Hand-over note, visit to a maker of electronics placement machines

They need an AC servo motor with a holding brake and an encoder for one machine axis. They buy 20,000 a year. Some go out as single spares by parcel, and the usual return is a motor with a pulled lead, so every lead must stand a 30 N pull.

Ratings: 200 W at 3000 r/min, 0.64 Nm continuous and 1.9 Nm peak. Their amplifier gives 120 V, 1.5 A continuous and 5 A peak. The shaft end carries 245 N sideways and 98 N of thrust. Bearings should last 20,000 h at full speed under both.

The brake must hold 1.3 Nm with the power off and release on 24 V DC, 10 % low, with the motor hot. It holds; it doesn't stop the axis.

The amplifier reads position serially at 5 V, 8192 counts a turn. Position and turn count must survive a power cut on its small battery, with no homing.

It bolts to their plate: 60 mm square flange, four M5 screws on a 70 mm circle, 50 h7 register 3 mm high, 14 h6 shaft reaching 30 mm from the mounting face, 5 mm key. The M5 heads are reached from behind. Short leads end in the amplifier's four-, two- and nine-way plugs.

Room behind the mounting face is 150 mm. The body stays within 34 mm of the shaft's axis on three sides, and its hard parts within 50 mm on the cable side. Mass at most 1.8 kg. Air is up to 40 °C; the case must stay below 90 °C on their aluminium plate. IP44, except at the shaft and plugs.

They will pay about 260 euros, so works cost must stay under 130.

Our shop is a motor works with casting, machining and winding. The winder is a flyer, which needs free space round each coil, and there is no money for another type. The final line has no station for measuring and shimming single motors.

## Design

**What the axis asks**

The shaft needs 0.64 Nm at 314 rad/s, which is 201 W. The bearing centres lie 10 and 99.5 mm behind the mounting face, so 245 N at the shaft's tip puts 245 × 129.5 / 89.5 = 355 N on the front bearing and 110 N on the rear. The brake acts with the power off, so springs apply it.

**Torque within 150 mm**

1. *Permanent-magnet rotor, no reducer.* In a 25 mm bore 28 mm long, 0.64 Nm is a shear of 0.64 / (2π × 12.5² × 28 mm³) = 23 kPa. An induction rotor this small carries about 10 kPa. It would need 65 mm of core in the same bore and make the motor about 169 mm long.
2. *Eight poles, twelve teeth.* Cogging repeats every 15°, so two rows of eight magnets are offset by 7.5° to cancel its main part. The N48SH magnets sit on flats under glass tape 24.4 mm across, which leaves 0.3 mm to the bore.
3. *A core that opens.* The slots open only 2 mm to the bore, and our flyer can't wind through that. A needle winder could, but we would have to buy one. So each lamination is a chain of twelve teeth on 0.5 mm webs. The stack is bent open, wound and closed. This choice serves the cost aim.
4. *96 turns of 0.45 mm wire a tooth, four coils in series to a phase.* At 3.3 ohm, copper loss is 3 × 1.5² × 3.3 = 22 W cold and about 29 W hot. Torque is estimated at 0.69 Nm at 1.5 A and 2.0 Nm at 5 A.

**A casing that centres the rotor and sheds heat**

5. *Stacked sections instead of one deep casting.* One casting from the bracket to the encoder would be 78 mm long, and 0.7° of draft would cost 0.95 mm a side. An extruded 6063 frame, 45.5 mm long, has no draft. A380 die-castings close its ends. Four M3 × 60 screws tie the stack, with 8 mm of thread in the bracket.
6. *Spigots for alignment.* Both spigots are h6 in H6 bores, and the frame's bores are finished together.
7. *Aluminium.* A steel frame alone would add about 0.19 kg and use up the mass limit.
8. *Shrunk-on frame.* The core is drawn 0.08 mm tight. Aluminium outgrows steel by 0.036 mm at 80 °C, so the loosest pair, 0.041 mm cold, still grips. A tab in a groove backs it up, and must hold that loosest pair at 90 °C, where the growth is 0.042 mm. Epoxy carries the coils' heat to the frame.
9. *Relieved corners.* An 8.5 mm M5 head clears the metal sections by about 0.4 mm and just brushes the gasket's soft bead.

**Shaft and bearings**

10. *C45 shaft.* Its worst section is the 14.5 mm grinding relief under the front bearing's rear edge: 9,360 Nmm / 299 mm³ = 31 MPa. A notch factor of 3 makes it 94 MPa; C45 endures about 250 MPa in rotating bending.
11. *6202 in front, 6200 behind.* The front bearing floats on a 55 N wave washer. The rear one is clamped, so the encoder's gap stays put. Its outer ring stands 0.2 mm proud of the boss, so the retainer grips without shims. Under 110 N radial and 98 + 55 N axial its equivalent load is about 312 N: (5,100 / 312)³ / 0.18 = 24,000 h.

**Holding with the power off**

12. *Two friction faces.* Six springs of 22.5 N press an armature on a lined disc and a fixed plate: 2 × 0.35 × 135 N × 18.6 mm = 1.76 Nm. One face would hold 0.88 Nm.
13. *A gap set by ground parts.* Three 7 mm spacers, less a 4 mm lining and a 2.8 mm armature, leave 0.2 mm. An adjuster would need the measuring station that we don't have.
14. *Sintered square hub.* Pressing forms the square and keyway together, which saves milling and broaching 20,000 hubs.

**Position through a power cut**

15. *Optical disc for the angle.* One count is 0.044°. A magnetic reader would sit about 25 mm behind a brake magnet that switches on and off. A 33 mm glass disc is centred to 0.005 mm on its hub; at the 14 mm track radius that is half a count.
16. *Magnetic switches for turns.* The light source takes 15 mA, too much for the battery. Two magnetic switches beside a ring magnet count turns on about 10 µA.

**Leads that survive a parcel**

17. *Three low blocks on one side.* A panel connector about 25 mm high would reach 55 mm from the axis. The highest block reaches 41 mm. Each squeezes a rubber grommet round its leads.
18. *Anchors.* The four power leads are cast into the epoxy. A ferrule with a 10 mm flange stops the encoder cable behind an 8.1 mm hole. The brake leads rely on grommet and crimps.

**Making**

- Bracket, brake housing: die-cast, then turned on both sides. Draft is allowed on cored bores, and seats carry machining stock.
- Frame: extruded with its groove, sawn, bored, milled, painted.
- Laminations, fixed plate, brake disc, retainer: progressive dies. Armature and slinger: blanked; the armature is then ground, the slinger dished.
- Shaft, yoke: turned, milled, ground. Disc hub: turned and drilled.
- Spacers: cold-headed, ground in sets of three. Springs: coiled. Brake hub: pressed, sintered, reamed.
- Lining: moulded on the disc, then faced on both sides.
- Insulators, bobbin, optics holder, cover, outlets: injection-moulded with draft.
- Gasket, grommets: compression-moulded. Slot liners and rating plate: die-cut.
- Boards: etched; the encoder board is also populated.
- Bought: bearings, seal, wave washer, magnets, code disc, emitter, detector, keys, dowels, screws, plugs.

**Assembly and service**

1. Bond the core, fit insulators, open it, fit liners, wind, close, and solder the connection board.
2. Heat the frame to 175 °C and fit the core. Fit earth terminal and power outlet, then pot.
3. Bond and wrap the magnets, press on the brake hub, balance, magnetise.
4. Build the brake, screw it into its housing and plug in its coil.
5. Enter the rotor while hub and disc are in view. Fit slinger, rear bearing, retainer and dowels.
6. Put wave washer, front bearing and stator on the bracket. Lower the rear end between centres and tighten the tie screws.
7. Fit optics holder, code wheel and board. Plug in the cable, store the commutation zero, close the cover.
8. Fit brake outlet, seal, key, plate and plugs.

For service the cover lifts 50 mm with its cable plugged in. Changing the brake means parting the motor.

**Check against the brief**

- 0.64 and 1.9 Nm at 1.5 and 5 A, and 3000 r/min at 120 V: to be tested. The estimated peak margin is only 5 %. If it falls short, the core must grow; 18.5 mm of length is free.
- Mounting sizes and the three plugs: met, with a 60 mm flange, four 5.8 mm holes on 70 mm, 50 h7 × 3 mm, 14 h6 × 30 mm and a 5 mm key; 4, 2 and 9 ways.
- Length: met, 131.5 of 150 mm.
- Side room: met, 30.4 of 34 mm at the gasket's bead and 41 of 50 mm on the cable side.
- Mass: met, 1.6 of 1.8 kg.
- Shaft loads and 20,000 h: met by calculation, 24,000 h at the rear bearing.
- Brake, 1.3 Nm: met by calculation, with 1.5 Nm left at a friction of 0.3.
- Release at 21.6 V, hot: to be tested. The magnet should pull in over 0.33 mm, which allows 0.13 mm of wear.
- 8192 counts: met by the 13-bit disc, 2¹³ = 8192.
- Serial reading at 5 V, and turn count through a power cut: not shown. The controller, line driver and magnetic switches aren't in the model yet; they must be chosen, then tested on the amplifier and its battery.
- Case below 90 °C: to be tested; the estimate is 73 to 80 °C.
- IP44: to be tested. The metal sections meet without gaskets; if water enters, both joints need sealant.
- 30 N on the leads: to be tested, the brake leads first. Should these slip, a stop must be crimped on them behind the grommet, whose nose must be shortened to make room.
- Cost: not costed; it must be added up against the 130 euros before release. The hinged core, castings, extrusion and sintered hub serve it.

Trade-offs: the disc has about 1° of play on its hub. The shaft's step lies behind the register's face, so a pulley must be clamped or held by a set screw. There is no winding thermistor; the amplifier must guard against overload. The pulley and the overload guard are still to be agreed with the buyer.

design.py (build123d, millimetres) builds the pieces and their assembly, and ends with product, the parts list, where each made piece names the folder of its shop programs. Its other words: bodies: what moves as one, the first standing still; joins: how the copies of a body hold; joints: a tree, each at 0 in the pose drawn; after: joints that move first; flexible: thin and springy; stops: copies that meet at the end of a range; springs: their two ends; cables: drawn only; order: each copy with the way it comes from, and how far; show: about six seconds of the product at work; stands: false if it is held, hung or bolted down; mounted: what a wall, door or bench holds; part_of: the larger machine; in_place: wound, tied or threaded where it sits; carries: the load of its use; yearly: how many are made in a year; spec: the ratings, loads, sizes and flows of such a product; drives: what moves each axis; tools: tool points with their payload; tolerances: datums, sizes and fits that matter, by piece. Part 1 of 3:

FILE: design.py
"""AC servo motor with holding brake and optical encoder: 200 W, 3000 r/min, 60 mm flange.

Each piece is built about the motor's axis, Z, which runs from the shaft toward the encoder;
X points to the outlets and Y away from the rating plate. A name that ends in _AT is a
distance behind the mounting face.
"""

import functools
import math

from build123d import *


# ---- Body
FLANGE, FLANGE_T, FLANGE_R = 60, 7, 3
HALF = FLANGE / 2
MOUNT_PCD, MOUNT_D = 70, 5.8  # PCD 70 servo flange, for M5 screws
PILOT_D, PILOT_H, PILOT_EDGE = 49.99, 3, 1  # 50 h7
FRAME_AT, HOUSING_AT, GASKET_AT, COVER_AT, LENGTH = 18, 63.5, 96, 98, 131.5
FLAT_W, CROWN = 25, 0.6  # each face is flat in the middle and falls away to its edges
TOP_TIP, SIDE_TIP, NOTCH = 17.5, 19.4, (21, 20.6)  # half widths of the arms, and the corner between them
NOTCH_R, TIP_R = 4, 1.5
BEAD = 0.4  # the gasket stands proud
AXIS_H = HALF + BEAD
LABEL_W, LABEL_L, LABEL_T, LABEL_R, LABEL_AT = 25, 30, 0.1, 0.5, 19
LEAD_IN, STOCK, CAST_R = 0.5, 0.5, 0.8
SPIGOT_L, SPIGOT_PLAY, SPIGOT_EDGE = 2, 0.01, 0.4  # h6: they centre both bearings to the stator
TIE_X, TIE_Y, TIE_L, TIE_SEAT_AT, TIE_SEAT_D = 25.6, 15.6, 60, 70, 5.8
TIES = [(sx * TIE_X, sy * TIE_Y) for sx, sy in ((1, 1), (-1, 1), (-1, -1), (1, -1))]

# ---- Threads: pitch, tap drill, clearance hole (ISO 273), and how far a drill goes past its tap
PITCH = {2: 0.4, 2.5: 0.45, 3: 0.5}
TAP_DRILL = {2: 1.6, 2.5: 2.05, 3: 2.5}
CLEAR = {2: 2.4, 2.5: 2.7, 3: 3.4}
DRILL_PAST, DRILL_POINT = 1.5, 140

# ---- Bearings and seal: bore, outside, width
OIL_SEAL, SEAL_AT, SEAL_EDGE = (15, 30, 5), -PILOT_H, 0.3
FRONT_BEARING, FRONT_BEARING_AT = (15, 35, 11), 4.5  # 6202, floating
REAR_BEARING, REAR_BEARING_AT = (10, 30, 9), 95  # 6200, clamped; it lasts over 20,000 h under the rated shaft loads and the preload together
REAR_BEARING_TO, NIP = REAR_BEARING_AT + REAR_BEARING[2], 0.2  # its outer ring stands proud of the boss, so that the retainer clamps even the narrowest
SEAT_PLAY, JOURNAL_GRIP = 0.012, 0.006  # H7 and k5
LIP_W, LIP_DEPTH, LIP_PLAY = 0.8, 0.5, 0.05
WAVE_ID, WAVE_OD, WAVE_T, WAVE_GAP, WAVE_SQUEEZE, WAVES = 28, 34.4, 0.4, 1.5, 0.8, 3  # 55 N of preload
DOWEL_GRIP, REAM_PAST, REAM_STOCK = 0.01, 0.5, 0.2

# ---- Front bracket
RIB_D = 26  # between seal and wave washer
FRONT_SPIGOT_D, FRONT_SPIGOT_ID = 53, 50.6
POCKET_R, POCKET_W, POCKET_FLOOR_AT, POCKET_ARC, POCKETS = 22.7, 4.6, 2.5, 72, 4
EAR_CORE, EAR_CORE_D, EAR_CORE_AT = (14.6, 26), 3.8, 4.5  # the arms that hold no tie screw are cored
TIE_TAP, TIE_CORE_DEPTH = 9, 11

# ---- Stator
CORE_D, CORE_GRIP, BORE_D, CORE_AT = 54, 0.08, 25, 22  # the frame is shrunk on, and is still 0.03 tight at 100 C
SHEET_T, SHEETS = 0.5, 56
CORE_L = SHEET_T * SHEETS
TEETH, TOOTH_W, SLOT_FROM, SLOT_TO, SLOT_GAP, SLOT_R = 12, 3.7, 13.4, 23.7, 2, 0.3
TOOTH_ANGLE = 360 / TEETH
STATOR_TURN = TOOTH_ANGLE / 2  # the earth terminal lies between two coils, clear of their tails
JOINT_W, HINGE_D, HINGE_T = 0.02, 0.8, 0.5  # the lanced joints between the teeth, and the webs that link them
JOINT_ANGLES = [(k + 0.5) * TOOTH_ANGLE for k in range(TEETH)]  # the first has no web: the chain's two ends meet there
HINGE_R = (CORE_D + CORE_GRIP - HINGE_D) / 2 - HINGE_T
TAB_ANGLE, TAB_W, TAB_H, TAB_PLAY, TAB_R = 90, 2.7, 1.1, 0.3, 0.4  # keys the core to a groove in the frame
FILM_T, FILM_SEAM, COIL_GAP = 0.2, 0.1, 0.3  # slot liners, and the resin between those of two teeth
CAP_D, CAP_T, SADDLE_T, SADDLE_R, CHEEK_D, CHEEK_H, CHEEK_DRAFT = 52.6, 1.2, 2, 0.7, 50, 5, 0.5
PEG_D, PEG_L, PEG_R, PEG_HOLE, CREST_W, CREST_NOTCH = 1.4, 2, 25.4, 1.5, 1.6, 2.6  # a peg in the tooth, a crest in the board's rim
END_TURN, COIL_R = 2.8, 2.5  # 96 turns of 0.45 mm wire in layers: 3.3 ohm a phase, 22 W at 1.5 A
LINER_L = CORE_L + 2 * SADDLE_T  # in one length, and proud of the iron at both ends
TAIL_D, TAIL_L, TAIL_RADII = 0.5, 1.5, (15.5, 22)
RING_BOARD_ID, RING_BOARD_T, TAIL_HOLE = 27, 1, 0.7
RING_BOARD_AT = CORE_AT + CORE_L + CHEEK_H
PHASE_PADS, PHASE_HOLE = {"V": -72, "W": -42, "U": -12}, 1.1  # degrees, on the inner ring of tails
PHASE_KNEES, LEAD_BEND = {"V": 23.5, "W": 22, "U": 20}, 7  # the x at which each lead turns toward its pad
POTTING_AT, POTTING_TO, FUNNEL_D, FUNNEL_L = 16, 60, 27, 2  # the funnel leads the rotor in
EARTH_R, EARTH_ANGLE, EARTH_AT, EARTH_POCKET, EARTH_TAP, EARTH_HEAD_D = 29.5, 61, 56.8, 6, 7.5, 5.6
LUG_ANGLE, LUG_T, LUG_REACH, LUG_BARREL_D, LUG_BARREL_L, LUG_LIFT, LOCK_T = 75, 0.8, 9, 3.2, 4.5, 1.7, 1

# ---- Rotor
SHAFT_D, SHAFT_L, STEP_AT, RAMP, CENTRE_D = 13.995, 30, -0.5, 1, 2.4  # 14 h6
KEY_W, KEY_L, KEY_SEAT, KEY_AT, KEY_GRIP = 5, 20, 3, -27, 0.03  # DIN 6885 A in a P9 keyway
ROTOR_D, ROTOR_TO, ROTOR_FLATS, FLAT_RUN = 20, 54, 18.4, 0.1  # a flat for each magnet, between two lands that are drilled for balance
NECK_D, BRAKE_SEAT_D, BRAKE_GRIP, TAIL_SHAFT_D = 16, 14, 0.015, 13
STUB_D, STUB_PLAY, STUB_FLAT, STUB_FLAT_L = 6, 0.01, 0.5, 6  # the flat clocks the code disc to the magnets
SHAFT_END_AT, STUB_TAP, TAIL_CENTRE_D, RELIEF_W, RELIEF_DEPTH = 112, 8, 3.6, 1.5, 0.25
POLES, MAGNET_W, MAGNET_T, MAGNET_EDGE, ROW_OFFSET, BOND = 8, 7.4, 2.8, 1.1, 7.5, 0.02
MAGNET_L = CORE_L / 2
WRAP_D, WRAP_ID = 24.4, 21

# ---- Brake: 135 N on two faces at 18.6 mm hold 1.75 Nm; hot and at 21.6 V the magnet pulls in over 0.33 mm
BRAKE_BORE, BRAKE_PLAY, YOKE_AT, YOKE_L, YOKE_ID = 51, 0.1, 71.3, 21.7, 14
GROOVE_ID, GROOVE_OD, GROOVE_DEPTH, LEAD_SLOT_W, LEAD_SLOT_DEPTH, RESIN_SUNK = 25, 40, 18, 6.6, 3, 0.3
BOBBIN_T, BOBBIN_L, BOBBIN_PLAY, BOBBIN_TAPER, BRAKE_COIL_D, BRAKE_WIRE = 1, 16.9, 0.2, 0.15, 39.4, 0.22  # 1540 turns, 73 ohm
BOBBIN_AT = YOKE_AT + GROOVE_DEPTH - BOBBIN_L
FORK_FROM, FORK_W, START_SLOT_W = 17.5, 6, 3  # on the bobbin's front flange
HEADER, HEADER_X, PIN_D, PIN_TAIL, PIN_L, COIL_PLUG = (1.5, 4, 2), 20.3, 0.5, 2, 3.5, (6, 4.2, 2.2)  # pin header and crimp housing, 2 mm pitch
SPRING_R, SPRING_POCKET, SPRING_DEPTH, SPRING_ANGLES = 22.7, 3.7, 12, range(30, 360, 60)
SPRING_D, SPRING_WIRE, SPRING_COILS, SPRING_FREE = 3.5, 0.6, 12, 17.2  # 22.5 N each
SPACER_R, SPACER_D, SPACER_PLAY, SPACER_TAP, SPACER_ANGLES = 23, 4.5, 0.1, 8, (60, 180, 300)
YOKE_TAP, YOKE_ANGLES = 6, (90, 210, 330)
YOKE_PIN_D, YOKE_PIN_L, YOKE_PIN_DEPTH, YOKE_PIN_PLAY, YOKE_PIN_ANGLE = 3, 6, 3.5, 0.1, 60  # tight in the housing's floor, it turns the coil's pins to their window
AIR_GAP, ARMATURE_T, ARMATURE_D, ARMATURE_ID = 0.2, 2.8, 50.4, 15
PLATE_T, PLATE_D, PLATE_ID = 1.9, 50.7, 26
DISC_D, DISC_T, DISC_NOTCH, DISC_NOTCHES = 38, 1.2, 3, 6
LINING_D, LINING_ID, LINING_T = 40.4, 34, 4  # moulded round the disc's rim, then faced on both sides to within 0.02
SQUARE, SQUARE_R, SQUARE_PLAY, SQUARE_TURN, BRAKE_HUB_AT, BRAKE_HUB_L, BRAKE_HUB_LEAD = 19, 3, 0.1, 45, 60.8, 7, 0.9
HUB_KEY_W, HUB_KEY_L, HUB_KEY_SEAT, HUB_KEYWAY_TO, HUB_KEYWAY_R, HUB_KEY_PLAY = 3, 6, 1.8, 8.5, 0.5, 0.05  # DIN 6885 A, under a corner of the square
HUB_KEY_AT = BRAKE_HUB_AT + (BRAKE_HUB_L - HUB_KEY_L) / 2
SPACER_L = LINING_T + ARMATURE_T + AIR_GAP
SPACER_AT, GUIDE_FROM = YOKE_AT - SPACER_L, SPACER_R - SPACER_PLAY
ARMATURE_AT = YOKE_AT - AIR_GAP - ARMATURE_T
SPRING_FITTED = SPRING_DEPTH + AIR_GAP
SLINGER_D, SLINGER_T, SLINGER_DISH, SLINGER_FLAT, SLINGER_RUN, SLINGER_BORE = 24, 0.5, 0.8, 15, 2.5, 10.1

# ---- Brake housing and bearing retainer
HOUSING_DRAFT, FLOOR_AT, SHOULDER_D, BOSS_D, BOSS_AT = 0.7, YOKE_AT + YOKE_L, 25.5, 36, REAR_BEARING_TO - NIP
RETAINER_R, RETAINER_ANGLES, RETAINER_TAP, LOBE_D = 18.5, (110, 230, 350), 7.3, 7.5
RETAINER_T, RETAINER_D, RETAINER_ID = 1.5, 34, 25.5
POST_R, POST_ANGLES, POST_W, POST_TAP = 20.5, (30, 150, 270), 8.6, 8
DOWEL_D, DOWEL_L, DOWEL_IN, DOWEL_ANGLES, DOWEL_POST_W = 2.5, 24, 6, (190, 310), 6  # they set the detector over its tracks
SOCKET_D, SOCKET_DEPTH = 6.2, 1  # the cover's feet stand in these

# ---- Encoder
HUB_D, HUB_FLANGE_D, HUB_FLANGE_T, HUB_BORE_L, HUB_SEAT_AT, HUB_SEAT_D, SET_SCREW_AT, SET_SCREW_L = 14.5, 16, 1.5, 8.5, 115.5, 6, 109, 4  # the sleeve clamps the 6200's inner ring, which asks for a shoulder of 14.2 to 15
CODE_D, CODE_ID, CODE_T, CODE_AT, CODE_PLAY, TRACK_R = 33, 10, 1, 117, 0.2, 14  # the play is room to centre the tracks
COUNTER_D, COUNTER_ID, COUNTER_T, COUNTER_AT, COUNTER_PLAY = 12, 8, 2, 119.3, 0.06  # the turn counter's magnet
HOLDER_AT, HOLDER_D, HOLDER_ID, HOLDER_T, LEG_D, SLEEVE_OD, SLEEVE_PLAY = 113, 42, 16, 1.5, 6, 5, 0.25
EMITTER_D, EMITTER_L, EMITTER_AT, EMITTER_PITCH, EMITTER_LEG = 4.7, 5.5, 110.5, 2.54, 3.5  # TO-46 can
BOARD_AT, BOARD_D, BOARD_ID, BOARD_T, BOARD_FLAT, BOARD_NOTCH_R, BOARD_PLAY = 120, 48, 14, 1.6, 21.5, 4.4, 0.05
DETECTOR = (4.4, 5, 1.5)
GH_PITCH, GH_SOCKET, GH_MOUTH, GH_PLUG_L, PLUG_GRIP = 1.25, (4.1, 4.5, 4.25), (3.2, 2.55, 3.2), 5.7, 0.04  # JST GH; widths are beyond the outer ways
CABLE_SOCKET, EMITTER_SOCKET = dict(ways=8, mouth=(0, 15)), dict(ways=2, mouth=(-19.5, 2.8))  # both open toward -X

# ---- Cover and gasket
COVER_WALL, COVER_DRAFT, COVER_EDGE_R, COVER_TIP_R = 1.8, 1, 1, 2.4
COVER_SCREW_X, COVER_SCREW_Y, SCALLOP_W, SCALLOP_DEPTH = 10.25, 25.6, 6.6, 2.3
COVER_SCREWS = [(sx * COVER_SCREW_X, sy * COVER_SCREW_Y) for sx, sy in ((1, 1), (-1, 1), (-1, -1), (1, -1))]
COVER_SEAT_AT, COVER_SEAT_D, COVER_TAP, FOOT_D, FOOT_EDGE, TUBE_W, TUBE_DRAFT = 125.5, 5.9, 5.5, 5.8, 0.3, 7, 0.6
COVER_KEY, COVER_KEY_D, COVER_KEY_IN, COVER_KEY_HOLE = (-25.4, -9), 2, 2, 2.8  # a peg that lets the cover on one way only
GASKET_T, GASKET_W, GASKET_EYE = 2.5, 3.4, 8  # squeezed to 2 mm

# ---- Outlets: where each sits, its length, width and height, its screws, and the row of leads in it
POWER = dict(at=56, face=HALF, size=(10, 22, 11), screws=(-1.8, 7.9), sunk=2.2, row=1.6, leads=4, pitch=3.2, d=2, pocket=(4.6, 14.2, 7), wall=0.8, nose=3.5)
BRAKE = dict(at=72.5, face=29.4, size=(10.5, 20, 7.5), screws=(0, 6.8), sunk=3, row=0.2, leads=2, pitch=2, d=1.3, pocket=(6.5, 8.6, 4), wall=1.2, nose=1.5)
SIGNAL = dict(at=122.5, face=29.1, size=(12, 28, 7), screws=(0, 10), sunk=3, row=0, leads=1, pitch=0, d=6.5, pocket=(9.8, 14, 4.5), wall=0.8, nose=1.5)
POWER_ROW, BRAKE_ROW = POWER["at"] + POWER["row"], BRAKE["at"] + BRAKE["row"]
POWER_STEP_H, POWER_STEP, POWER_BLEND = 6.5, 0.3, 2  # the power outlet's front steps back, and its rear edge is rounded
OUTLET_R, OUTLET_EDGE_R, OUTLET_SEAT_D, OUTLET_FLAT_W, FLAT_PLAY = 1.2, 0.7, 4.4, 12, 0.4
NOSE_GRIP, LEAD_GRIP, GROMMET_PLAY, GROMMET_SQUEEZE = 0.2, 0.25, 0.4, 0.15
PILOT_HOLE, PILOT_DEPTH, PILOT_BOSS, PILOT_END = 1.75, 6.2, 4.6, 1  # for ST2.2 screws
SLEEVE_D, PLUG_PITCH, PLUG_L = 6.4, 4.14, 24  # Mini-Universal MATE-N-LOK plugs
STOP_X, STOP_D, STOP_L, STOP_T, CORES_D = 27.6, 10, 3.5, 0.4, 3  # the ferrule on the encoder cable's jacket inside the cover, and the bundle of its cores

FACING_FRONT = Rot(X=180)


def polar(radius, angle):
    return radius * math.cos(math.radians(angle)), radius * math.sin(math.radians(angle))


def circle_of(radius, angles):
    return [polar(radius, angle) for angle in angles]


def rearward(z):
    return Plane.XY.offset(z)


def forward(z):
    return Plane((0, 0, z), x_dir=(1, 0, 0), z_dir=(0, 0, -1))


def side(x, z):
    """The outlets' face: its X runs toward the shaft, its Z out of the motor."""
    return Plane((x, 0, z), x_dir=(0, 0, -1), z_dir=(1, 0, 0))


def half_section(*points):
    """A sketch to revolve about Z, from (diameter, z) corners."""
    with BuildSketch(Plane.XZ) as sketch:
        Polygon(*[(d / 2, z) for d, z in points], align=None)
    return sketch.sketch


def ring(outside, inside):
    with BuildSketch() as sketch:
        Circle(outside / 2)
        Circle(inside / 2, mode=Mode.SUBTRACT)
    return sketch.sketch


def drafted(sketch, length, angle):
    """A sketch drawn along its normal, its walls leaning in by the draft angle."""
    with BuildPart() as prism:
        extrude(sketch, amount=length)
        base = Plane(sketch.faces()[0])
        draft([f for f in prism.faces() if abs(f.normal_at().dot(base.z_dir)) < 0.5], base, angle)
    return prism.part


def outline(crown=CROWN, grow=0, tip_r=TIP_R):
    """The body's section: a square whose corners are relieved for the mounting screws."""
    quarter = [(HALF - crown, SIDE_TIP), NOTCH, (TOP_TIP, HALF - crown)]
    if crown:
        quarter = [(HALF, FLAT_W / 2), *quarter, (FLAT_W / 2, HALF)]
    lower = quarter + [(-x, y) for x, y in reversed(quarter)]
    with BuildSketch() as sketch:
        Polygon(*lower, *[(-x, -y) for x, y in lower], align=None)
        if grow:
            offset(amount=grow, kind=Kind.INTERSECTION)
        fillet(sketch.vertices().sort_by_distance((0, 0, 0))[-8:], tip_r)
        fillet(sketch.vertices().sort_by_distance((0, 0, 0))[:4], NOTCH_R - grow)
    return sketch.sketch


def point_of(d):
    return d / 2 / math.tan(math.radians(DRILL_POINT / 2))


@functools.cache
def tapped_hole(size, depth):
    """A blind thread below z = 0, with the tap drill's run-on and point."""
    core, end = TAP_DRILL[size], -depth - DRILL_PAST
    with BuildPart() as hole:
        revolve(half_section((0, 0), (size, 0), (size, -depth), (core, -depth), (core, end), (0, end - point_of(core))), Axis.Z)
    return hole.part


def reamed_hole(d, depth):
    """A dowel's seat below z = 0, with the drill's run-on and point."""
    seat, core, end = d - DOWEL_GRIP, d - REAM_STOCK, -depth - REAM_PAST
    with BuildPart() as hole:
        revolve(half_section((0, 0), (seat, 0), (seat, end), (core, end), (core, end - 1), (0, end - 1 - point_of(core))), Axis.Z)
    return hole.part


def cored_hole(mouth, d, depth, angle):
    """A hole that a die's pin forms, from z = mouth toward the shaft."""
    with BuildPart() as hole:
        revolve(half_section((0, mouth), (d, mouth), (d - 2 * depth * math.tan(math.radians(angle)), mouth - depth), (0, mouth - depth)), Axis.Z)
    return hole.part


def lead_row(outlet, wall):
    """The outline round an outlet's leads, that far outside them."""
    across, span = outlet["d"] + 2 * wall, (outlet["leads"] - 1) * outlet["pitch"]
    with BuildSketch() as sketch:
        if span:
            SlotCenterToCenter(span, across, rotation=90)
        else:
            Circle(across / 2)
    return sketch.sketch


def window(outlet, grip=0):
    """The opening in the body under an outlet; the brake's guides the coil plug onto its pins."""
    return lead_row(outlet, outlet["wall"] + grip)


def lead_places(outlet):
    return [(k - (outlet["leads"] - 1) / 2) * outlet["pitch"] for k in range(outlet["leads"])]


# ================================================================ front bracket and frame


@functools.cache
def bracket_casting():
    seal_stop, boss_end = SEAL_AT + OIL_SEAL[2], FRONT_BEARING_AT + FRONT_BEARING[2]
    wave_seat, spigot_end = FRONT_BEARING_AT - WAVE_GAP, FRAME_AT + SPIGOT_L
    with BuildPart() as casting:
        with BuildSketch(forward(FLANGE_T)):
            RectangleRounded(FLANGE, FLANGE, FLANGE_R)
        extrude(amount=FLANGE_T + STOCK, taper=1.5)
        add(drafted(rearward(FLANGE_T) * outline(), FRAME_AT - FLANGE_T + STOCK, 1.2))
        # Pilot and spigot
        revolve(half_section((0, 0), (PILOT_D + 1.2, 0), (PILOT_D + 0.8, -PILOT_H), (0, -PILOT_H)), Axis.Z)
        revolve(half_section((0, FRAME_AT), (FRONT_SPIGOT_D + 1.2, FRAME_AT), (FRONT_SPIGOT_D + 0.8, spigot_end), (0, spigot_end)), Axis.Z)
        # Cored bores for seal and bearing
        revolve(half_section(
            (0, -PILOT_H), (OIL_SEAL[1] - 0.7, -PILOT_H), (OIL_SEAL[1] - 1.3, seal_stop - STOCK), (RIB_D - 0.8, seal_stop - STOCK),
            (RIB_D - 1, wave_seat + STOCK), (FRONT_BEARING[1] - 1.6, wave_seat + STOCK), (FRONT_BEARING[1] - 0.6, boss_end),
            (FRONT_SPIGOT_ID, boss_end), (FRONT_SPIGOT_ID + 0.4, spigot_end), (0, spigot_end)), Axis.Z, mode=Mode.SUBTRACT)
        # Pockets between the bearing's ribs
        with BuildSketch(forward(boss_end)):
            with PolarLocations(0, POCKETS, 45):
                SlotArc(Edge.make_circle(POCKET_R, start_angle=-POCKET_ARC / 2, end_angle=POCKET_ARC / 2), POCKET_W)
        extrude(amount=boss_end - POCKET_FLOOR_AT, taper=2.5, mode=Mode.SUBTRACT)
        fillet(casting.edges().filter_by(Plane.XY).filter_by_position(Axis.Z, POCKET_FLOOR_AT - 0.01, POCKET_FLOOR_AT + 0.01).filter_by(lambda e: math.hypot(*tuple(e @ 0)[:2]) > POCKET_R - POCKET_W), CAST_R)
        # Cored holes for the mounting screws, in the ears, and for the tie screws
        with PolarLocations(MOUNT_PCD / 2, 4, 45):
            add(cored_hole(FLANGE_T, MOUNT_D - 0.6, FLANGE_T + STOCK, -1.5), mode=Mode.SUBTRACT)
        with GridLocations(2 * EAR_CORE[0], 2 * EAR_CORE[1], 2, 2):
            add(cored_hole(FRAME_AT + STOCK, EAR_CORE_D, FRAME_AT + STOCK - EAR_CORE_AT, 2), mode=Mode.SUBTRACT)
        with Locations(*TIES):
            add(cored_hole(FRAME_AT + STOCK, TAP_DRILL[3] + 0.2, TIE_CORE_DEPTH + STOCK, 1), mode=Mode.SUBTRACT)
    return casting.part


def make_front_bracket():
    seal_stop, boss_end = SEAL_AT + OIL_SEAL[2], FRONT_BEARING_AT + FRONT_BEARING[2]
    wave_seat, spigot_end = FRONT_BEARING_AT - WAVE_GAP, FRAME_AT + SPIGOT_L
    spigot, seat, clear = FRONT_SPIGOT_D - SPIGOT_PLAY, FRONT_BEARING[1] + SEAT_PLAY, 2 * FLANGE
    with BuildPart() as part:
        add(bracket_casting())
        # Mounting face and pilot
        revolve(half_section((clear, 0), (PILOT_D, 0), (PILOT_D, PILOT_EDGE - PILOT_H), (PILOT_D - 2 * PILOT_EDGE, -PILOT_H), (clear, -PILOT_H)), Axis.Z, mode=Mode.SUBTRACT)
        # Seat and spigot for the frame
        revolve(half_section((clear, FRAME_AT), (spigot, FRAME_AT), (spigot, spigot_end - LEAD_IN), (spigot - 2 * LEAD_IN, spigot_end), (clear, spigot_end)), Axis.Z, mode=Mode.SUBTRACT)
        # Seal bore, rib and bearing seat
        revolve(half_section(
            (0, -PILOT_H), (OIL_SEAL[1] + 2 * SEAL_EDGE, -PILOT_H), (OIL_SEAL[1], SEAL_EDGE - PILOT_H), (OIL_SEAL[1], seal_stop), (RIB_D, seal_stop),
            (RIB_D, wave_seat), (seat, wave_seat), (seat, boss_end - LEAD_IN), (seat + 2 * LEAD_IN, boss_end), (0, boss_end)), Axis.Z, mode=Mode.SUBTRACT)
        with Locations(rearward(FLANGE_T)), PolarLocations(MOUNT_PCD / 2, 4, 45):
            Hole(MOUNT_D / 2, FLANGE_T)
        with Locations(rearward(FRAME_AT)), Locations(*TIES):
            add(tapped_hole(3, TIE_TAP), mode=Mode.SUBTRACT)
    return part.part


def core_tab(play=0):
    """The tab on the back of one tooth, or with play its groove; from the axis outward along X."""
    with BuildSketch() as sketch:
        RectangleRounded(CORE_D / 2 + TAB_H + play, TAB_W + play, TAB_R, align=(Align.MIN, Align.CENTER))
    return sketch.sketch


def core_groove():
    return Rot(Z=STATOR_TURN + TAB_ANGLE) * core_tab(TAB_PLAY)


EARTH = polar(EARTH_R, EARTH_ANGLE)


def from_earth(length):
    """A point that far from the earth screw, along its terminal."""
    x, y = polar(length, LUG_ANGLE)
    return EARTH[0] - x, EARTH[1] - y


def earth_pocket():
    with BuildSketch() as sketch:
        with Locations(from_earth(EARTH_POCKET / 2)):
            SlotCenterToCenter(EARTH_POCKET, EARTH_POCKET, rotation=LUG_ANGLE)
    return sketch.sketch


def make_frame():
    length, shoulder = HOUSING_AT - FRAME_AT, CORE_AT - FRAME_AT
    with BuildPart() as part:
        extrude(outline(), amount=length)
        revolve(half_section(
            (0, 0), (FRONT_SPIGOT_D + 2 * LEAD_IN, 0), (FRONT_SPIGOT_D, LEAD_IN), (FRONT_SPIGOT_D, shoulder), (CORE_D, shoulder),
            (CORE_D, length - LEAD_IN), (CORE_D + 2 * LEAD_IN, length), (0, length)), Axis.Z, mode=Mode.SUBTRACT)
        with Locations(rearward(length)), Locations(*TIES):
            Hole(CLEAR[3] / 2, length)
        extrude(core_groove(), amount=length, mode=Mode.SUBTRACT)
        # Pocket and thread for the earth terminal
        extrude(rearward(EARTH_AT - FRAME_AT) * earth_pocket(), amount=HOUSING_AT - EARTH_AT, mode=Mode.SUBTRACT)
        with Locations((*EARTH, EARTH_AT - FRAME_AT)):
            add(tapped_hole(3, EARTH_TAP), mode=Mode.SUBTRACT)
        # Window and threads for the power outlet
        extrude(side(HALF, POWER["at"] + POWER["row"] - FRAME_AT) * window(POWER), amount=-7, mode=Mode.SUBTRACT)
        with Locations(side(HALF, POWER["at"] + POWER["screws"][0] - FRAME_AT)), GridLocations(0, 2 * POWER["screws"][1], 1, 2):
            Hole(2 / 2, 7)
    return part.part


def make_rating_plate():
    with BuildPart() as part:
        with BuildSketch():
            RectangleRounded(LABEL_W, LABEL_L, LABEL_R)
        extrude(amount=LABEL_T)
    return part.part


# ================================================================ stator


def coil_side(inset=0, gap=COIL_GAP):
    """The room beside the tooth that lies along X: its corners at the tip, at the root, and on the slot's middle."""
    cos, sin = polar(1, TOOTH_ANGLE / 2)
    flank, near, far, clear = TOOTH_W / 2 + inset, SLOT_FROM + inset, SLOT_TO - inset, gap / 2 + inset
    return [(near, flank), ((far - flank * sin) / cos, flank), (far * cos + clear * sin, far * sin - clear * cos), (near, (near * sin - clear) / cos)]


def slot_corners():
    """One slot, centred on X, between the tips, flanks and backs of two teeth."""
    cos, sin = polar(1, TOOTH_ANGLE / 2)
    edge = [(u * cos + v * sin, v * cos - u * sin) for u, v in coil_side()[:2]]
    return [(SLOT_FROM / cos, 0), *edge, *[(x, -y) for x, y in reversed(edge)]]


def slots(corner=0):
    with BuildSketch() as sketch:
        with PolarLocations(0, TEETH, TOOTH_ANGLE / 2):
            Polygon(*slot_corners(), align=None)
        if corner:
            fillet(sketch.vertices(), corner)
        with PolarLocations(BORE_D / 2, TEETH, TOOTH_ANGLE / 2):
            Rectangle(2 * SLOT_GAP, SLOT_GAP)
    return sketch.sketch


def core_outline():
    with BuildSketch() as sketch:
        Circle((CORE_D + CORE_GRIP) / 2)
        add(core_tab(), rotation=TAB_ANGLE)
        fillet([v for v in sketch.vertices() if abs(math.hypot(v.X, v.Y) - (CORE_D + CORE_GRIP) / 2) < 1e-6 and v.Y > 1], TAB_R)
    return sketch.sketch


def make_lamination():
    """Twelve teeth linked by thin webs. The bonded stack is bent open at them, wound, and closed again; the frame presses the joints shut."""
    with BuildPart() as part:
        with BuildSketch():
            add(core_outline())
            Circle(BORE_D / 2, mode=Mode.SUBTRACT)
            add(slots(SLOT_R), mode=Mode.SUBTRACT)
            with PolarLocations(PEG_R, TEETH):
                Circle(PEG_HOLE / 2, mode=Mode.SUBTRACT)
            with PolarLocations(0, TEETH, JOINT_ANGLES[0]):
                Rectangle(HINGE_R, JOINT_W, align=(Align.MIN, Align.CENTER), mode=Mode.SUBTRACT)
            with Locations(*circle_of(HINGE_R, JOINT_ANGLES[1:])):
                Circle(HINGE_D / 2, mode=Mode.SUBTRACT)
            with PolarLocations(HINGE_R + HINGE_D, 1, JOINT_ANGLES[0]):
                SlotCenterToCenter(2 * HINGE_D, HINGE_D, mode=Mode.SUBTRACT)
        extrude(amount=SHEET_T)
    return part.part


def side_section(inset):
    """The outside of a slot liner, or with the film's thickness as inset its inside."""
    with BuildSketch() as sketch:
        Polygon(*coil_side(inset), align=None)
        fillet(sketch.vertices(), 2 * FILM_T - inset)
    return sketch.sketch


def make_slot_liner():
    """Laid on a tooth's flank with its flaps open, and folded shut over the coil."""
    back, tip = (Vector(corner) for corner in coil_side()[2:])
    with BuildPart() as part:
        with BuildSketch():
            add(side_section(0))
            add(side_section(FILM_T), mode=Mode.SUBTRACT)
            with Locations((back + tip) / 2):
                Rectangle(FILM_SEAM, 4 * FILM_T, rotation=TOOTH_ANGLE / 2, mode=Mode.SUBTRACT)
        extrude(amount=LINER_L / 2, both=True)
    return part.part


@functools.cache
def make_insulator():
    """The cap on one end of a tooth: a saddle for the coil, between two cheeks."""
    (tip, _), (root, _), *_ = coil_side()
    apex = COIL_GAP / math.sin(math.radians(TOOTH_ANGLE / 2))
    with BuildPart() as part:
        with BuildSketch() as plan:
            Polygon((apex, 0), *[(apex + x, y) for x, y in circle_of(CAP_D, (-TOOTH_ANGLE / 2, TOOTH_ANGLE / 2))], align=None)
            add(ring(CAP_D, BORE_D), mode=Mode.INTERSECT)
            add(slots(), mode=Mode.SUBTRACT)
        extrude(amount=CAP_T)
        with BuildSketch(Plane.YZ.offset(tip - SADDLE_R / 2)) as saddle:
            Rectangle(TOOTH_W, SADDLE_T, align=(Align.CENTER, Align.MIN))
            fillet(saddle.vertices().group_by(Axis.Y)[-1], SADDLE_R)
        extrude(amount=root - tip + SADDLE_R)
        with BuildSketch(rearward(CAP_T), mode=Mode.PRIVATE) as cheeks:
            add(plan.sketch)
            Circle(CHEEK_D / 2, mode=Mode.INTERSECT)
            with Locations((tip, 0)):
                Rectangle(root - tip, TOOTH_W, align=(Align.MIN, Align.CENTER), mode=Mode.SUBTRACT)
        for cheek in cheeks.sketch.faces():
            add(drafted(cheek, CHEEK_H - CAP_T, CHEEK_DRAFT))
        with BuildSketch(rearward(CHEEK_H)):
            add(part.faces().filter_by(Plane.XY).group_by(Axis.Z)[-1].sort_by(Axis.X)[-1].moved(Pos(Z=-CHEEK_H)))
            Rectangle(CAP_D, CREST_W, mode=Mode.INTERSECT)
        extrude(amount=RING_BOARD_T)
        with BuildSketch():
            with Locations((PEG_R, 0)):
                Circle(PEG_D / 2)
        extrude(amount=-PEG_L)
        chamfer(part.edges().sort_by(Axis.Z)[0], 0.2)
    return part.part


def across_tooth(corners):
    return [*corners, *[(u, -v) for u, v in reversed(corners)]]


@functools.cache
def end_turn():
    """The winding where it crosses a saddle, with its tails left off."""
    _, root, back, tip = coil_side(FILM_T)
    with BuildPart() as turn:
        with BuildSketch(rearward(LINER_L / 2)):
            Polygon(*across_tooth([root, back, tip]), align=None)
        extrude(amount=END_TURN)
        fillet(turn.faces().sort_by(Axis.Z)[-1].edges().sort_by(SortBy.LENGTH)[-2:], COIL_R)
    return turn.part


ENDS = [Location(), FACING_FRONT]  # the two ends of a tooth, or its two flanks


def make_coil():
    with BuildPart() as part:
        with BuildSketch():
            add(side_section(FILM_T))
            mirror(about=Plane.XZ)
        extrude(amount=LINER_L / 2, both=True)
        with Locations(*ENDS):
            add(end_turn())
        with BuildSketch(rearward(LINER_L / 2 + END_TURN)):
            with Locations(*[(r, 0) for r in TAIL_RADII]):
                Circle(TAIL_D / 2)
        extrude(amount=TAIL_L)
    return part.part


def ring_board_outline():
    with BuildSketch() as sketch:
        add(ring(CHEEK_D, RING_BOARD_ID))
        with PolarLocations(CHEEK_D / 2, TEETH):
            Circle(CREST_NOTCH / 2, mode=Mode.SUBTRACT)
    return sketch.sketch


def make_connection_board():
    with BuildPart() as part:
        with BuildSketch():
            add(ring_board_outline())
            for radius in TAIL_RADII:
                with PolarLocations(radius, TEETH):
                    Circle(TAIL_HOLE / 2, mode=Mode.SUBTRACT)
            with Locations(*circle_of(TAIL_RADII[0], PHASE_PADS.values())):
                Circle(PHASE_HOLE / 2, mode=Mode.SUBTRACT)
        extrude(amount=RING_BOARD_T)
    return part.part


def inner_leads():
    """The ways of V, W, U and the earth, from their pads or terminal to the outlet."""
    *rows, earth_row = lead_places(POWER)
    starts = [((*polar(TAIL_RADII[0], PHASE_PADS[phase] + STATOR_TURN), POWER_ROW), PHASE_KNEES[phase], y) for phase, y in zip(PHASE_PADS, rows)]
    earth_knee = from_earth((EARTH[1] - earth_row) / math.sin(math.radians(LUG_ANGLE)))[0]
    starts.append(((*from_earth(LUG_REACH), EARTH_AT + LUG_LIFT), earth_knee, earth_row))
    return [FilletPolyline(start, (knee, y, POWER_ROW), (HALF, y, POWER_ROW), radius=LEAD_BEND).wire() for start, knee, y in starts]


LEAD_WAYS = inner_leads()


def make_potting():
    """Cast round a mandrel, under vacuum, once the outlet is on: it buries coils, board and joints, and anchors the four leads."""
    spigot_end, core_end = FRAME_AT + SPIGOT_L + LEAD_IN, CORE_AT + CORE_L
    teeth = [Pos(Z=CORE_AT + CORE_L / 2) * Rot(Z=STATOR_TURN + k * TOOTH_ANGLE) for k in range(TEETH)]
    with BuildPart() as winding:
        with BuildSketch():
            Polygon(*across_tooth(coil_side()[1:]), align=None)
        extrude(amount=LINER_L / 2, both=True)
        with Locations(*ENDS):
            add(end_turn())
        with Locations(*[(r, 0, LINER_L / 2 + END_TURN) for r in TAIL_RADII]):
            Cylinder(TAIL_D / 2, TAIL_L, align=(Align.CENTER, Align.CENTER, Align.MIN))
    with BuildPart() as part:
        # A ring at each end of the core, and the slots between them
        revolve(half_section((BORE_D, POTTING_AT), (CHEEK_D, POTTING_AT), (CHEEK_D, spigot_end), (FRONT_SPIGOT_D, spigot_end), (FRONT_SPIGOT_D, CORE_AT), (BORE_D, CORE_AT)), Axis.Z)
        revolve(half_section((BORE_D, core_end), (CORE_D, core_end), (CORE_D, POTTING_TO), (FUNNEL_D, POTTING_TO), (BORE_D, POTTING_TO - FUNNEL_L)), Axis.Z)
        with Locations(*teeth), Locations(*ENDS), Locations((0, 0, CORE_L / 2)):
            add(make_insulator(), mode=Mode.SUBTRACT)
        with BuildSketch(rearward(CORE_AT)):
            add(slots(), rotation=STATOR_TURN)
            Circle(BORE_D / 2, mode=Mode.SUBTRACT)
        extrude(amount=CORE_L)
        with Locations(*teeth):
            add(winding.part, mode=Mode.SUBTRACT)
        # The frame's groove and pocket
        with BuildSketch(rearward(core_end)):
            add(core_groove())
            Circle(CORE_D / 2, mode=Mode.SUBTRACT)
        extrude(amount=POTTING_TO - core_end)
        with BuildSketch(rearward(EARTH_AT)):
            add(earth_pocket())
            Circle(CORE_D / 2, mode=Mode.SUBTRACT)
        extrude(amount=POTTING_TO - EARTH_AT)
        extrude(rearward(RING_BOARD_AT) * Rot(Z=STATOR_TURN) * ring_board_outline(), amount=RING_BOARD_T, mode=Mode.SUBTRACT)
        # Earth terminal, washer and screw, the grommet's nose and the leads
        with Locations(Location((*EARTH, EARTH_AT), (0, 0, LUG_ANGLE))):
            add(make_earth_terminal(), mode=Mode.SUBTRACT)
            Cylinder(EARTH_HEAD_D / 2, POTTING_TO - EARTH_AT, align=(Align.CENTER, Align.CENTER, Align.MIN), mode=Mode.SUBTRACT)
        extrude(side(HALF, POWER_ROW) * window(POWER), amount=-POWER["nose"], mode=Mode.SUBTRACT)
        for way in LEAD_WAYS:
            with BuildSketch(Plane(way @ 0, z_dir=way % 0)):
                Circle(POWER["d"] / 2)
            sweep(path=way, mode=Mode.SUBTRACT)
    return part.part


def make_earth_terminal():
    with BuildPart() as part:
        with BuildSketch():
            Circle(5.5 / 2)
            Rectangle(LUG_REACH, 2.4, align=(Align.MAX, Align.CENTER))
            Circle(3.2 / 2, mode=Mode.SUBTRACT)
        extrude(amount=LUG_T)
        with BuildSketch(Plane.YZ.offset(-LUG_REACH)):
            with Locations((0, LUG_LIFT)):
                Circle(LUG_BARREL_D / 2)
        extrude(amount=LUG_BARREL_L)
    return part.part


# ================================================================ rotor

FRONT_JOURNAL, REAR_JOURNAL = FRONT_BEARING[0] + JOURNAL_GRIP, REAR_BEARING[0] + JOURNAL_GRIP
COLLAR_AT, SLINGER_AT, STUB_AT = FRONT_BEARING_AT + FRONT_BEARING[2], REAR_BEARING_AT - SLINGER_T, REAR_BEARING_TO - LEAD_IN
# Each step of the shaft: diameter, from, to
SHAFT_STEPS = [
    (SHAFT_D, -SHAFT_L, STEP_AT - RAMP),
    (FRONT_JOURNAL, STEP_AT, COLLAR_AT),
    (ROTOR_D, COLLAR_AT, ROTOR_TO),
    (NECK_D, ROTOR_TO, BRAKE_HUB_AT),
    (BRAKE_SEAT_D + BRAKE_GRIP, BRAKE_HUB_AT, BRAKE_HUB_AT + BRAKE_HUB_L),
    (TAIL_SHAFT_D, BRAKE_HUB_AT + BRAKE_HUB_L + RAMP, SLINGER_AT),
    (REAR_JOURNAL, SLINGER_AT, STUB_AT),
    (STUB_D - STUB_PLAY, STUB_AT, SHAFT_END_AT),
]
# Run-outs for the grinding wheel: diameter, from
RELIEFS = [(FRONT_BEARING[0], COLLAR_AT - RELIEF_W), (BRAKE_SEAT_D, BRAKE_HUB_AT), (REAR_BEARING[0], SLINGER_AT)]
SHAFT_EDGE = 0.3
# The two rows of flats: from, and the angle of the first flat
MAGNET_ROWS = [(CORE_AT - FLAT_RUN, 0), (CORE_AT + MAGNET_L, ROW_OFFSET)]
# The keyseats: the height of the floor, from, length, width
KEYSEATS = [(14 / 2 - KEY_SEAT, KEY_AT, KEY_L, KEY_W), (BRAKE_SEAT_D / 2 - HUB_KEY_SEAT, HUB_KEY_AT, HUB_KEY_L, HUB_KEY_W)]


def make_shaft():
    with BuildPart() as part:
        revolve(half_section((0, -SHAFT_L), *[(d, z) for d, *ends in SHAFT_STEPS for z in ends], (0, SHAFT_END_AT)), Axis.Z)
        # Lead-ins where a hub, seal or bearing goes on
        mouths = [SHAFT_STEPS[0][:2], SHAFT_STEPS[-2][::2], SHAFT_STEPS[-1][::2]]
        chamfer([e for e in part.edges().filter_by(GeomType.CIRCLE) for d, z in mouths if abs(e.radius - d / 2) + abs(e.arc_center.Z - z) < 1e-6], SHAFT_EDGE)
        for d, start in RELIEFS:
            extrude(rearward(start) * ring(d + 0.5, d - 2 * RELIEF_DEPTH), amount=RELIEF_W, mode=Mode.SUBTRACT)
        # Centre holes, 60 degrees
        cone = 1 / 2 / math.tan(math.radians(30))
        revolve(half_section((0, -SHAFT_L), (CENTRE_D, -SHAFT_L), (0, CENTRE_D * cone - SHAFT_L)), Axis.Z, mode=Mode.SUBTRACT)
        revolve(half_section((0, SHAFT_END_AT), (TAIL_CENTRE_D, SHAFT_END_AT), (0, SHAFT_END_AT - TAIL_CENTRE_D * cone)), Axis.Z, mode=Mode.SUBTRACT)
        with Locations((0, 0, SHAFT_END_AT)):
            add(tapped_hole(3, STUB_TAP), mode=Mode.SUBTRACT)
        for floor, start, length, width in KEYSEATS:
            with BuildSketch(Plane.ZX.offset(floor)):
                with Locations((start + length / 2, 0)):
                    SlotOverall(length, width - KEY_GRIP)
            extrude(amount=width, mode=Mode.SUBTRACT)
        for start, angle in MAGNET_ROWS:
            with BuildSketch(rearward(start)):
                Circle(ROTOR_D)
                RegularPolygon(ROTOR_FLATS / 2, POLES, major_radius=False, rotation=angle + 180 / POLES, mode=Mode.SUBTRACT)
            extrude(amount=MAGNET_L + FLAT_RUN, mode=Mode.SUBTRACT)
        with Locations((0, STUB_D / 2 - STUB_FLAT, SHAFT_END_AT)):
            Box(STUB_D, STUB_D, STUB_FLAT_L, align=(Align.CENTER, Align.MIN, Align.MAX), mode=Mode.SUBTRACT)
    return part.part


def parallel_key(length, width):
    with BuildPart() as part:
        with BuildSketch():
            SlotOverall(length, width)
        extrude(amount=width)
        chamfer(part.faces().sort_by(Axis.Z)[-1].edges(), 0.25)
    return part.part


def make_key():
    return parallel_key(KEY_L, KEY_W)


def make_hub_key():
    return parallel_key(HUB_KEY_L, HUB_KEY_W)


@functools.cache
def make_magnet():
    base, half = ROTOR_FLATS / 2 + BOND, MAGNET_W / 2
    with BuildPart() as part:
        with BuildSketch():
            with BuildLine():
                Polyline((base + MAGNET_EDGE, half), (base, half), (base, -half), (base + MAGNET_EDGE, -half))
                ThreePointArc((base + MAGNET_EDGE, -half), (base + MAGNET_T, 0), (base + MAGNET_EDGE, half))
            make_face()
        extrude(amount=MAGNET_L)
    return part.part


MAGNET_ANGLES = [pole * 360 / POLES + first for _, first in MAGNET_ROWS for pole in range(POLES)]
MAGNET_PLACES = [Pos(Z=k // POLES * MAGNET_L) * Rot(Z=angle) for k, angle in enumerate(MAGNET_ANGLES)]


def make_magnet_wrap():
    with BuildPart() as part:
        extrude(ring(WRAP_D, WRAP_ID), amount=CORE_L)
        with Locations(*MAGNET_PLACES):
            add(make_magnet(), mode=Mode.SUBTRACT)
    return part.part


def bearing_ring(sizes, outer):
    bore, outside, width = sizes
    race = bore + 0.32 * (outside - bore)
    with BuildPart() as part:
        extrude(ring(outside, race + 0.5) if outer else ring(race, bore), amount=width)
        chamfer(part.edges().filter_by(GeomType.CIRCLE).group_by(SortBy.RADIUS)[-1 if outer else 0], 0.3)
        for face in (rearward(0), forward(width)):
            if outer:
                extrude(face * ring(race + 1, race - 2 * (LIP_DEPTH - LIP_PLAY)), amount=LIP_W - LIP_PLAY)
            else:
                extrude(face * ring(race + 1, race - 2 * LIP_DEPTH), amount=LIP_W, mode=Mode.SUBTRACT)
    return part.part


def make_front_inner_ring():
    return bearing_ring(FRONT_BEARING, False)


def make_front_outer_ring():
    return bearing_ring(FRONT_BEARING, True)


def make_rear_inner_ring():
    return bearing_ring(REAR_BEARING, False)


def make_rear_outer_ring():
    return bearing_ring(REAR_BEARING, True)


def make_wave_washer():
    rise, steps = WAVE_GAP + WAVE_SQUEEZE - WAVE_T, 12 * WAVES
    rims = [Edge.make_spline([(*polar(d / 2, 360 * k / steps), rise * (1 - math.cos(2 * math.pi * WAVES * k / steps)) / 2) for k in range(steps)], periodic=True) for d in (WAVE_ID, WAVE_OD)]
    with BuildPart() as part:
        add(Solid.extrude(Face.make_surface_from_curves(*rims), (0, 0, WAVE_T)))
    return part.part


def make_oil_seal():
    bore, outside, width = OIL_SEAL
    with BuildPart() as part:
        revolve(half_section(
            (outside, 0.3), (outside - 0.6, 0), (27, 0), (26, 1.2), (23.5, 1.2), (22.5, 0.3), (17.5, 0.3), (16.5, 1.5), (16.5, 2.6),
            (bore - 0.2, 3.6), (16.5, 4.6), (19, 4.6), (19, 2.4), (27, 2.4), (27, width), (outside - 1, width), (outside, width - 0.8)), Axis.Z)
    return part.part


# ================================================================ brake


@functools.cache
def housing_casting():
    seat, back, top = -STOCK, GASKET_AT - HOUSING_AT, BOSS_AT - HOUSING_AT + STOCK
    floor, shoulder = FLOOR_AT - HOUSING_AT, REAR_BEARING_AT - HOUSING_AT
    with BuildPart() as casting:
        add(drafted(forward(back) * outline(), back - seat, HOUSING_DRAFT))
        revolve(half_section((0, 0), (CORE_D + 1.2, 0), (CORE_D + 0.8, -SPIGOT_L), (0, -SPIGOT_L)), Axis.Z)
        # Bearing boss, with lobes for the retainer, and posts for the encoder and its dowels
        with BuildSketch(rearward(back)) as boss:
            Circle(BOSS_D / 2)
            with Locations(*circle_of(RETAINER_R, RETAINER_ANGLES)):
                Circle(LOBE_D / 2)
            for angles, width in ((POST_ANGLES, POST_W), (DOWEL_ANGLES, DOWEL_POST_W)):
                for angle in angles:
                    with Locations(polar(POST_R / 2, angle)):
                        SlotCenterToCenter(POST_R, width, rotation=angle)
            fillet([v for v in boss.vertices() if abs(math.hypot(v.X, v.Y) - BOSS_D / 2) < 1e-6], 1.5 * CAST_R)
        add(drafted(boss.sketch, top - back, 2.5))
        fillet(casting.faces().filter_by(Plane.XY).sort_by(Axis.Z)[-2].inner_wires()[0].edges(), CAST_R)
        # Cored bores for brake and bearing
        revolve(half_section(
            (0, -SPIGOT_L), (BRAKE_BORE - 0.5, -SPIGOT_L), (BRAKE_BORE - 1.7, floor - STOCK), (SHOULDER_D - 0.7, floor - STOCK), (SHOULDER_D - 1.1, shoulder + STOCK),
            (REAR_BEARING[1] - 1.5, shoulder + STOCK), (REAR_BEARING[1] - 0.6, top), (0, top)), Axis.Z, mode=Mode.SUBTRACT)
        # Cored ears: from behind for the tie screws, from the front where there is none
        with Locations(*TIES):
            add(cored_hole(back, TIE_SEAT_D - 0.3, GASKET_AT - TIE_SEAT_AT - STOCK, 1.2), mode=Mode.SUBTRACT)
        with GridLocations(2 * EAR_CORE[0], 2 * EAR_CORE[1], 2, 2), Locations(FACING_FRONT):
            add(cored_hole(STOCK, EAR_CORE_D, FRAME_AT + STOCK - EAR_CORE_AT, 2), mode=Mode.SUBTRACT)
    return casting.part

def make_brake_housing():
    back, top, floor, shoulder = (at - HOUSING_AT for at in (GASKET_AT, BOSS_AT, FLOOR_AT, REAR_BEARING_AT))
    spigot, seat, clear, edge = CORE_D - SPIGOT_PLAY, REAR_BEARING[1] + SEAT_PLAY, 2 * FLANGE, SPIGOT_EDGE
    with BuildPart() as part:
        add(housing_casting())
        # Seat and spigot for the frame
        revolve(half_section((clear, 0), (spigot, 0), (spigot, edge - SPIGOT_L), (spigot - 2 * edge, -SPIGOT_L), (clear, -SPIGOT_L)), Axis.Z, mode=Mode.SUBTRACT)
        # Brake bore, shoulder, bearing seat and the boss's face
        revolve(half_section(
            (0, -SPIGOT_L), (BRAKE_BORE + 2 * edge, -SPIGOT_L), (BRAKE_BORE, edge - SPIGOT_L), (BRAKE_BORE, floor), (SHOULDER_D, floor), (SHOULDER_D, shoulder),
            (seat, shoulder), (seat, top - LEAD_IN), (seat + 2 * LEAD_IN, top), (clear, top), (clear, top + 1), (0, top + 1)), Axis.Z, mode=Mode.SUBTRACT)
        with Locations(rearward(back)):
            with Locations(*TIES):
                CounterBoreHole(CLEAR[3] / 2, TIE_SEAT_D / 2, GASKET_AT - TIE_SEAT_AT, back)
            with Locations(*circle_of(SPRING_R, YOKE_ANGLES)):
                Hole(CLEAR[3] / 2, back - floor)
            with Locations(polar(SPRING_R, YOKE_PIN_ANGLE)):
                Hole((YOKE_PIN_D - DOWEL_GRIP) / 2, back - floor)
            with Locations(COVER_KEY):
                Hole(COVER_KEY_HOLE / 2, COVER_KEY_IN + LEAD_IN)
            with Locations(*COVER_SCREWS):
                Hole(SOCKET_D / 2, SOCKET_DEPTH)
                with Locations((0, 0, -SOCKET_DEPTH)):
                    add(tapped_hole(3, COVER_TAP), mode=Mode.SUBTRACT)
        with Locations(rearward(top)):
            with Locations(*circle_of(POST_R, POST_ANGLES)):
                add(tapped_hole(2.5, POST_TAP), mode=Mode.SUBTRACT)
            with Locations(*circle_of(POST_R, DOWEL_ANGLES)):
                add(reamed_hole(DOWEL_D, DOWEL_IN), mode=Mode.SUBTRACT)
            with Locations(*circle_of(RETAINER_R, RETAINER_ANGLES)):
                add(tapped_hole(3, RETAINER_TAP), mode=Mode.SUBTRACT)
        # Flat, window and threads for the brake outlet
        flat = side(BRAKE["face"], BRAKE["at"] - HOUSING_AT)
        with BuildSketch(flat):
            Rectangle(OUTLET_FLAT_W, FLANGE)
        extrude(amount=1, mode=Mode.SUBTRACT)
        extrude(flat * Pos(-BRAKE["row"], 0) * window(BRAKE), amount=-6, mode=Mode.SUBTRACT)
        with Locations(flat), GridLocations(0, 2 * BRAKE["screws"][1], 1, 2):
            Hole(2 / 2, 7)
    return part.part


YOKE_D, YOKE_EDGE = BRAKE_BORE - BRAKE_PLAY, 0.8


def make_brake_yoke():
    with BuildPart() as part:
        extrude(ring(YOKE_D, YOKE_ID), amount=YOKE_L)
        chamfer(part.faces().sort_by(Axis.Z)[-1].outer_wire().edges(), YOKE_EDGE)
        extrude(ring(GROOVE_OD, GROOVE_ID), amount=GROOVE_DEPTH, mode=Mode.SUBTRACT)
        with Locations(forward(0)):
            with Locations(*circle_of(SPRING_R, SPRING_ANGLES)):
                Hole(SPRING_POCKET / 2, SPRING_DEPTH)
            with Locations(*circle_of(SPACER_R, SPACER_ANGLES)):
                add(tapped_hole(2.5, SPACER_TAP), mode=Mode.SUBTRACT)
        with Locations(rearward(YOKE_L)), Locations(*circle_of(SPRING_R, YOKE_ANGLES)):
            add(tapped_hole(3, YOKE_TAP), mode=Mode.SUBTRACT)
        with Locations((*polar(SPRING_R, YOKE_PIN_ANGLE), YOKE_L)):
            Hole((YOKE_PIN_D + YOKE_PIN_PLAY) / 2, YOKE_PIN_DEPTH)
        # Slot for the bobbin's fork and the coil plug
        with BuildSketch():
            with Locations((SPRING_R, 0)):
                Rectangle(10, LEAD_SLOT_W)
        extrude(amount=LEAD_SLOT_DEPTH, mode=Mode.SUBTRACT)
    return part.part


BOBBIN_BORE, BOBBIN_CORE, BOBBIN_D = GROOVE_ID + BOBBIN_PLAY / 2, GROOVE_ID + 2 * BOBBIN_T + BOBBIN_PLAY, GROOVE_OD - BOBBIN_PLAY
PIN_Z = BRAKE_ROW - BOBBIN_AT  # the header's pins, behind the bobbin's front face


@functools.cache
def make_brake_bobbin():
    with BuildPart() as part:
        revolve(half_section(
            (BOBBIN_BORE + BOBBIN_TAPER, 0), (BOBBIN_D, 0), (BOBBIN_D, BOBBIN_T - BOBBIN_TAPER), (BOBBIN_CORE, BOBBIN_T), (BOBBIN_CORE, BOBBIN_L - BOBBIN_T),
            (BOBBIN_D, BOBBIN_L - BOBBIN_T + BOBBIN_TAPER), (BOBBIN_D, BOBBIN_L), (BOBBIN_BORE + BOBBIN_TAPER, BOBBIN_L), (BOBBIN_BORE, BOBBIN_L / 2)), Axis.Z)
        # The fork that holds the header, clear of the winding space
        fork = rearward(PIN_Z - HEADER[2] / 2)
        with BuildSketch(fork):
            with Locations((FORK_FROM, 0)):
                Rectangle(HEADER_X + HEADER[0] - FORK_FROM, FORK_W, align=(Align.MIN, Align.CENTER))
        extrude(amount=BOBBIN_T - BOBBIN_TAPER - fork.origin.Z)
        # The slot that brings the wire's start out, and the header's seat
        with BuildSketch(fork):
            for start, width in ((BOBBIN_CORE / 2 + 0.1, START_SLOT_W), (HEADER_X, HEADER[1])):
                with Locations((start, 0)):
                    Rectangle(BOBBIN_D, width, align=(Align.MIN, Align.CENTER))
        extrude(amount=BOBBIN_T - fork.origin.Z, mode=Mode.SUBTRACT)
    return part.part


def make_brake_coil():
    with BuildPart() as part:
        extrude(ring(BRAKE_COIL_D, BOBBIN_CORE), amount=BOBBIN_L - 2 * BOBBIN_T)
        with BuildSketch():
            with Locations(*[(HEADER_X - PIN_TAIL / 2 - PIN_D, y) for y in lead_places(BRAKE)]):
                Circle(PIN_D / 2)
        extrude(amount=PIN_Z + PIN_D / 2 - BOBBIN_T)
    return part.part


def make_coil_header():
    with BuildPart() as part:
        Box(*HEADER, align=(Align.MIN, Align.CENTER, Align.CENTER))
        with Locations(*[(-PIN_TAIL, y) for y in lead_places(BRAKE)]):
            Box(PIN_TAIL + HEADER[0] + PIN_L, PIN_D, PIN_D, align=(Align.MIN, Align.CENTER, Align.CENTER))
    return part.part


def make_coil_plug():
    """The grommet's nose keeps it on its pins, and takes a pull on the leads from its back."""
    with BuildPart() as part:
        Box(*COIL_PLUG, align=(Align.MIN, Align.CENTER, Align.CENTER))
        chamfer(part.faces().sort_by(Axis.X)[0].edges(), 0.3)
        with Locations(*[(0, y) for y in lead_places(BRAKE)]):
            Box(PIN_L + LEAD_IN, PIN_D - PLUG_GRIP, PIN_D - PLUG_GRIP, align=(Align.MIN, Align.CENTER, Align.CENTER), mode=Mode.SUBTRACT)
    return part.part


def make_brake_potting():
    """In the bobbin's frame: it covers the coil and the joints on the header's tails."""
    level, back = YOKE_AT + RESIN_SUNK - BOBBIN_AT, BOBBIN_L - BOBBIN_T
    with BuildPart() as part:
        revolve(half_section((GROOVE_ID, level), (GROOVE_OD, level), (GROOVE_OD, back), (BOBBIN_CORE, back), (BOBBIN_CORE, 0), (GROOVE_ID, 0)), Axis.Z)
        add(make_brake_bobbin(), mode=Mode.SUBTRACT)
        with Locations((0, 0, BOBBIN_T)):
            add(make_brake_coil(), mode=Mode.SUBTRACT)
        with Locations((HEADER_X, 0, PIN_Z)):
            add(make_coil_header(), mode=Mode.SUBTRACT)
    return part.part


def make_brake_spring():
    with BuildPart() as part:
        extrude(ring(SPRING_D, SPRING_D - 2 * SPRING_WIRE), amount=SPRING_FITTED)
    return part.part


def make_armature():
    with BuildPart() as part:
        with BuildSketch():
            add(ring(ARMATURE_D, ARMATURE_ID))
            for angle in SPACER_ANGLES:
                with Locations(polar(GUIDE_FROM + 3, angle)):
                    SlotCenterToCenter(6, SPACER_D + SPACER_PLAY, rotation=angle, mode=Mode.SUBTRACT)
        extrude(amount=ARMATURE_T)
    return part.part


def make_guide_spacer():
    with BuildPart() as part:
        extrude(ring(SPACER_D, CLEAR[2.5]), amount=SPACER_L)
    return part.part


def make_fixed_plate():
    with BuildPart() as part:
        with BuildSketch():
            add(ring(PLATE_D, PLATE_ID))
            for angle in SPACER_ANGLES:
                with Locations(polar(SPACER_R + 3, angle)):
                    SlotCenterToCenter(6, CLEAR[2.5], rotation=angle, mode=Mode.SUBTRACT)
        extrude(amount=PLATE_T)
    return part.part


def make_brake_disc():
    with BuildPart() as part:
        with BuildSketch():
            Circle(DISC_D / 2)
            RectangleRounded(SQUARE, SQUARE, SQUARE_R - 0.5, mode=Mode.SUBTRACT)
            with PolarLocations(DISC_D / 2, DISC_NOTCHES):
                Circle(DISC_NOTCH / 2, mode=Mode.SUBTRACT)
        extrude(amount=DISC_T / 2, both=True)
    return part.part


def make_brake_lining(thickness=LINING_T):
    """Both friction faces in one piece, keyed into the disc's notches."""
    with BuildPart() as part:
        extrude(ring(LINING_D, LINING_ID), amount=thickness / 2, both=True)
        add(make_brake_disc(), mode=Mode.SUBTRACT)
    return part.part


def hub_bore(d):
    with BuildSketch() as sketch:
        Circle(d / 2)
        with PolarLocations(0, 1, 90 - SQUARE_TURN):
            RectangleRounded(HUB_KEYWAY_TO, HUB_KEY_W + HUB_KEY_PLAY, HUB_KEYWAY_R, align=(Align.MIN, Align.CENTER))
    return sketch.sketch


def make_brake_hub(bore=BRAKE_SEAT_D):
    with BuildPart() as part:
        with BuildSketch():
            RectangleRounded(SQUARE - SQUARE_PLAY, SQUARE - SQUARE_PLAY, SQUARE_R)
        extrude(amount=BRAKE_HUB_L - BRAKE_HUB_LEAD)
        # Lead-in for the disc
        with BuildSketch(rearward(BRAKE_HUB_L - BRAKE_HUB_LEAD), mode=Mode.PRIVATE) as land:
            RectangleRounded(SQUARE - LEAD_IN, SQUARE - LEAD_IN, SQUARE_R - 0.2)
        add(drafted(land.sketch, BRAKE_HUB_LEAD, 40))
        extrude(hub_bore(bore), amount=BRAKE_HUB_L, mode=Mode.SUBTRACT)
    return part.part
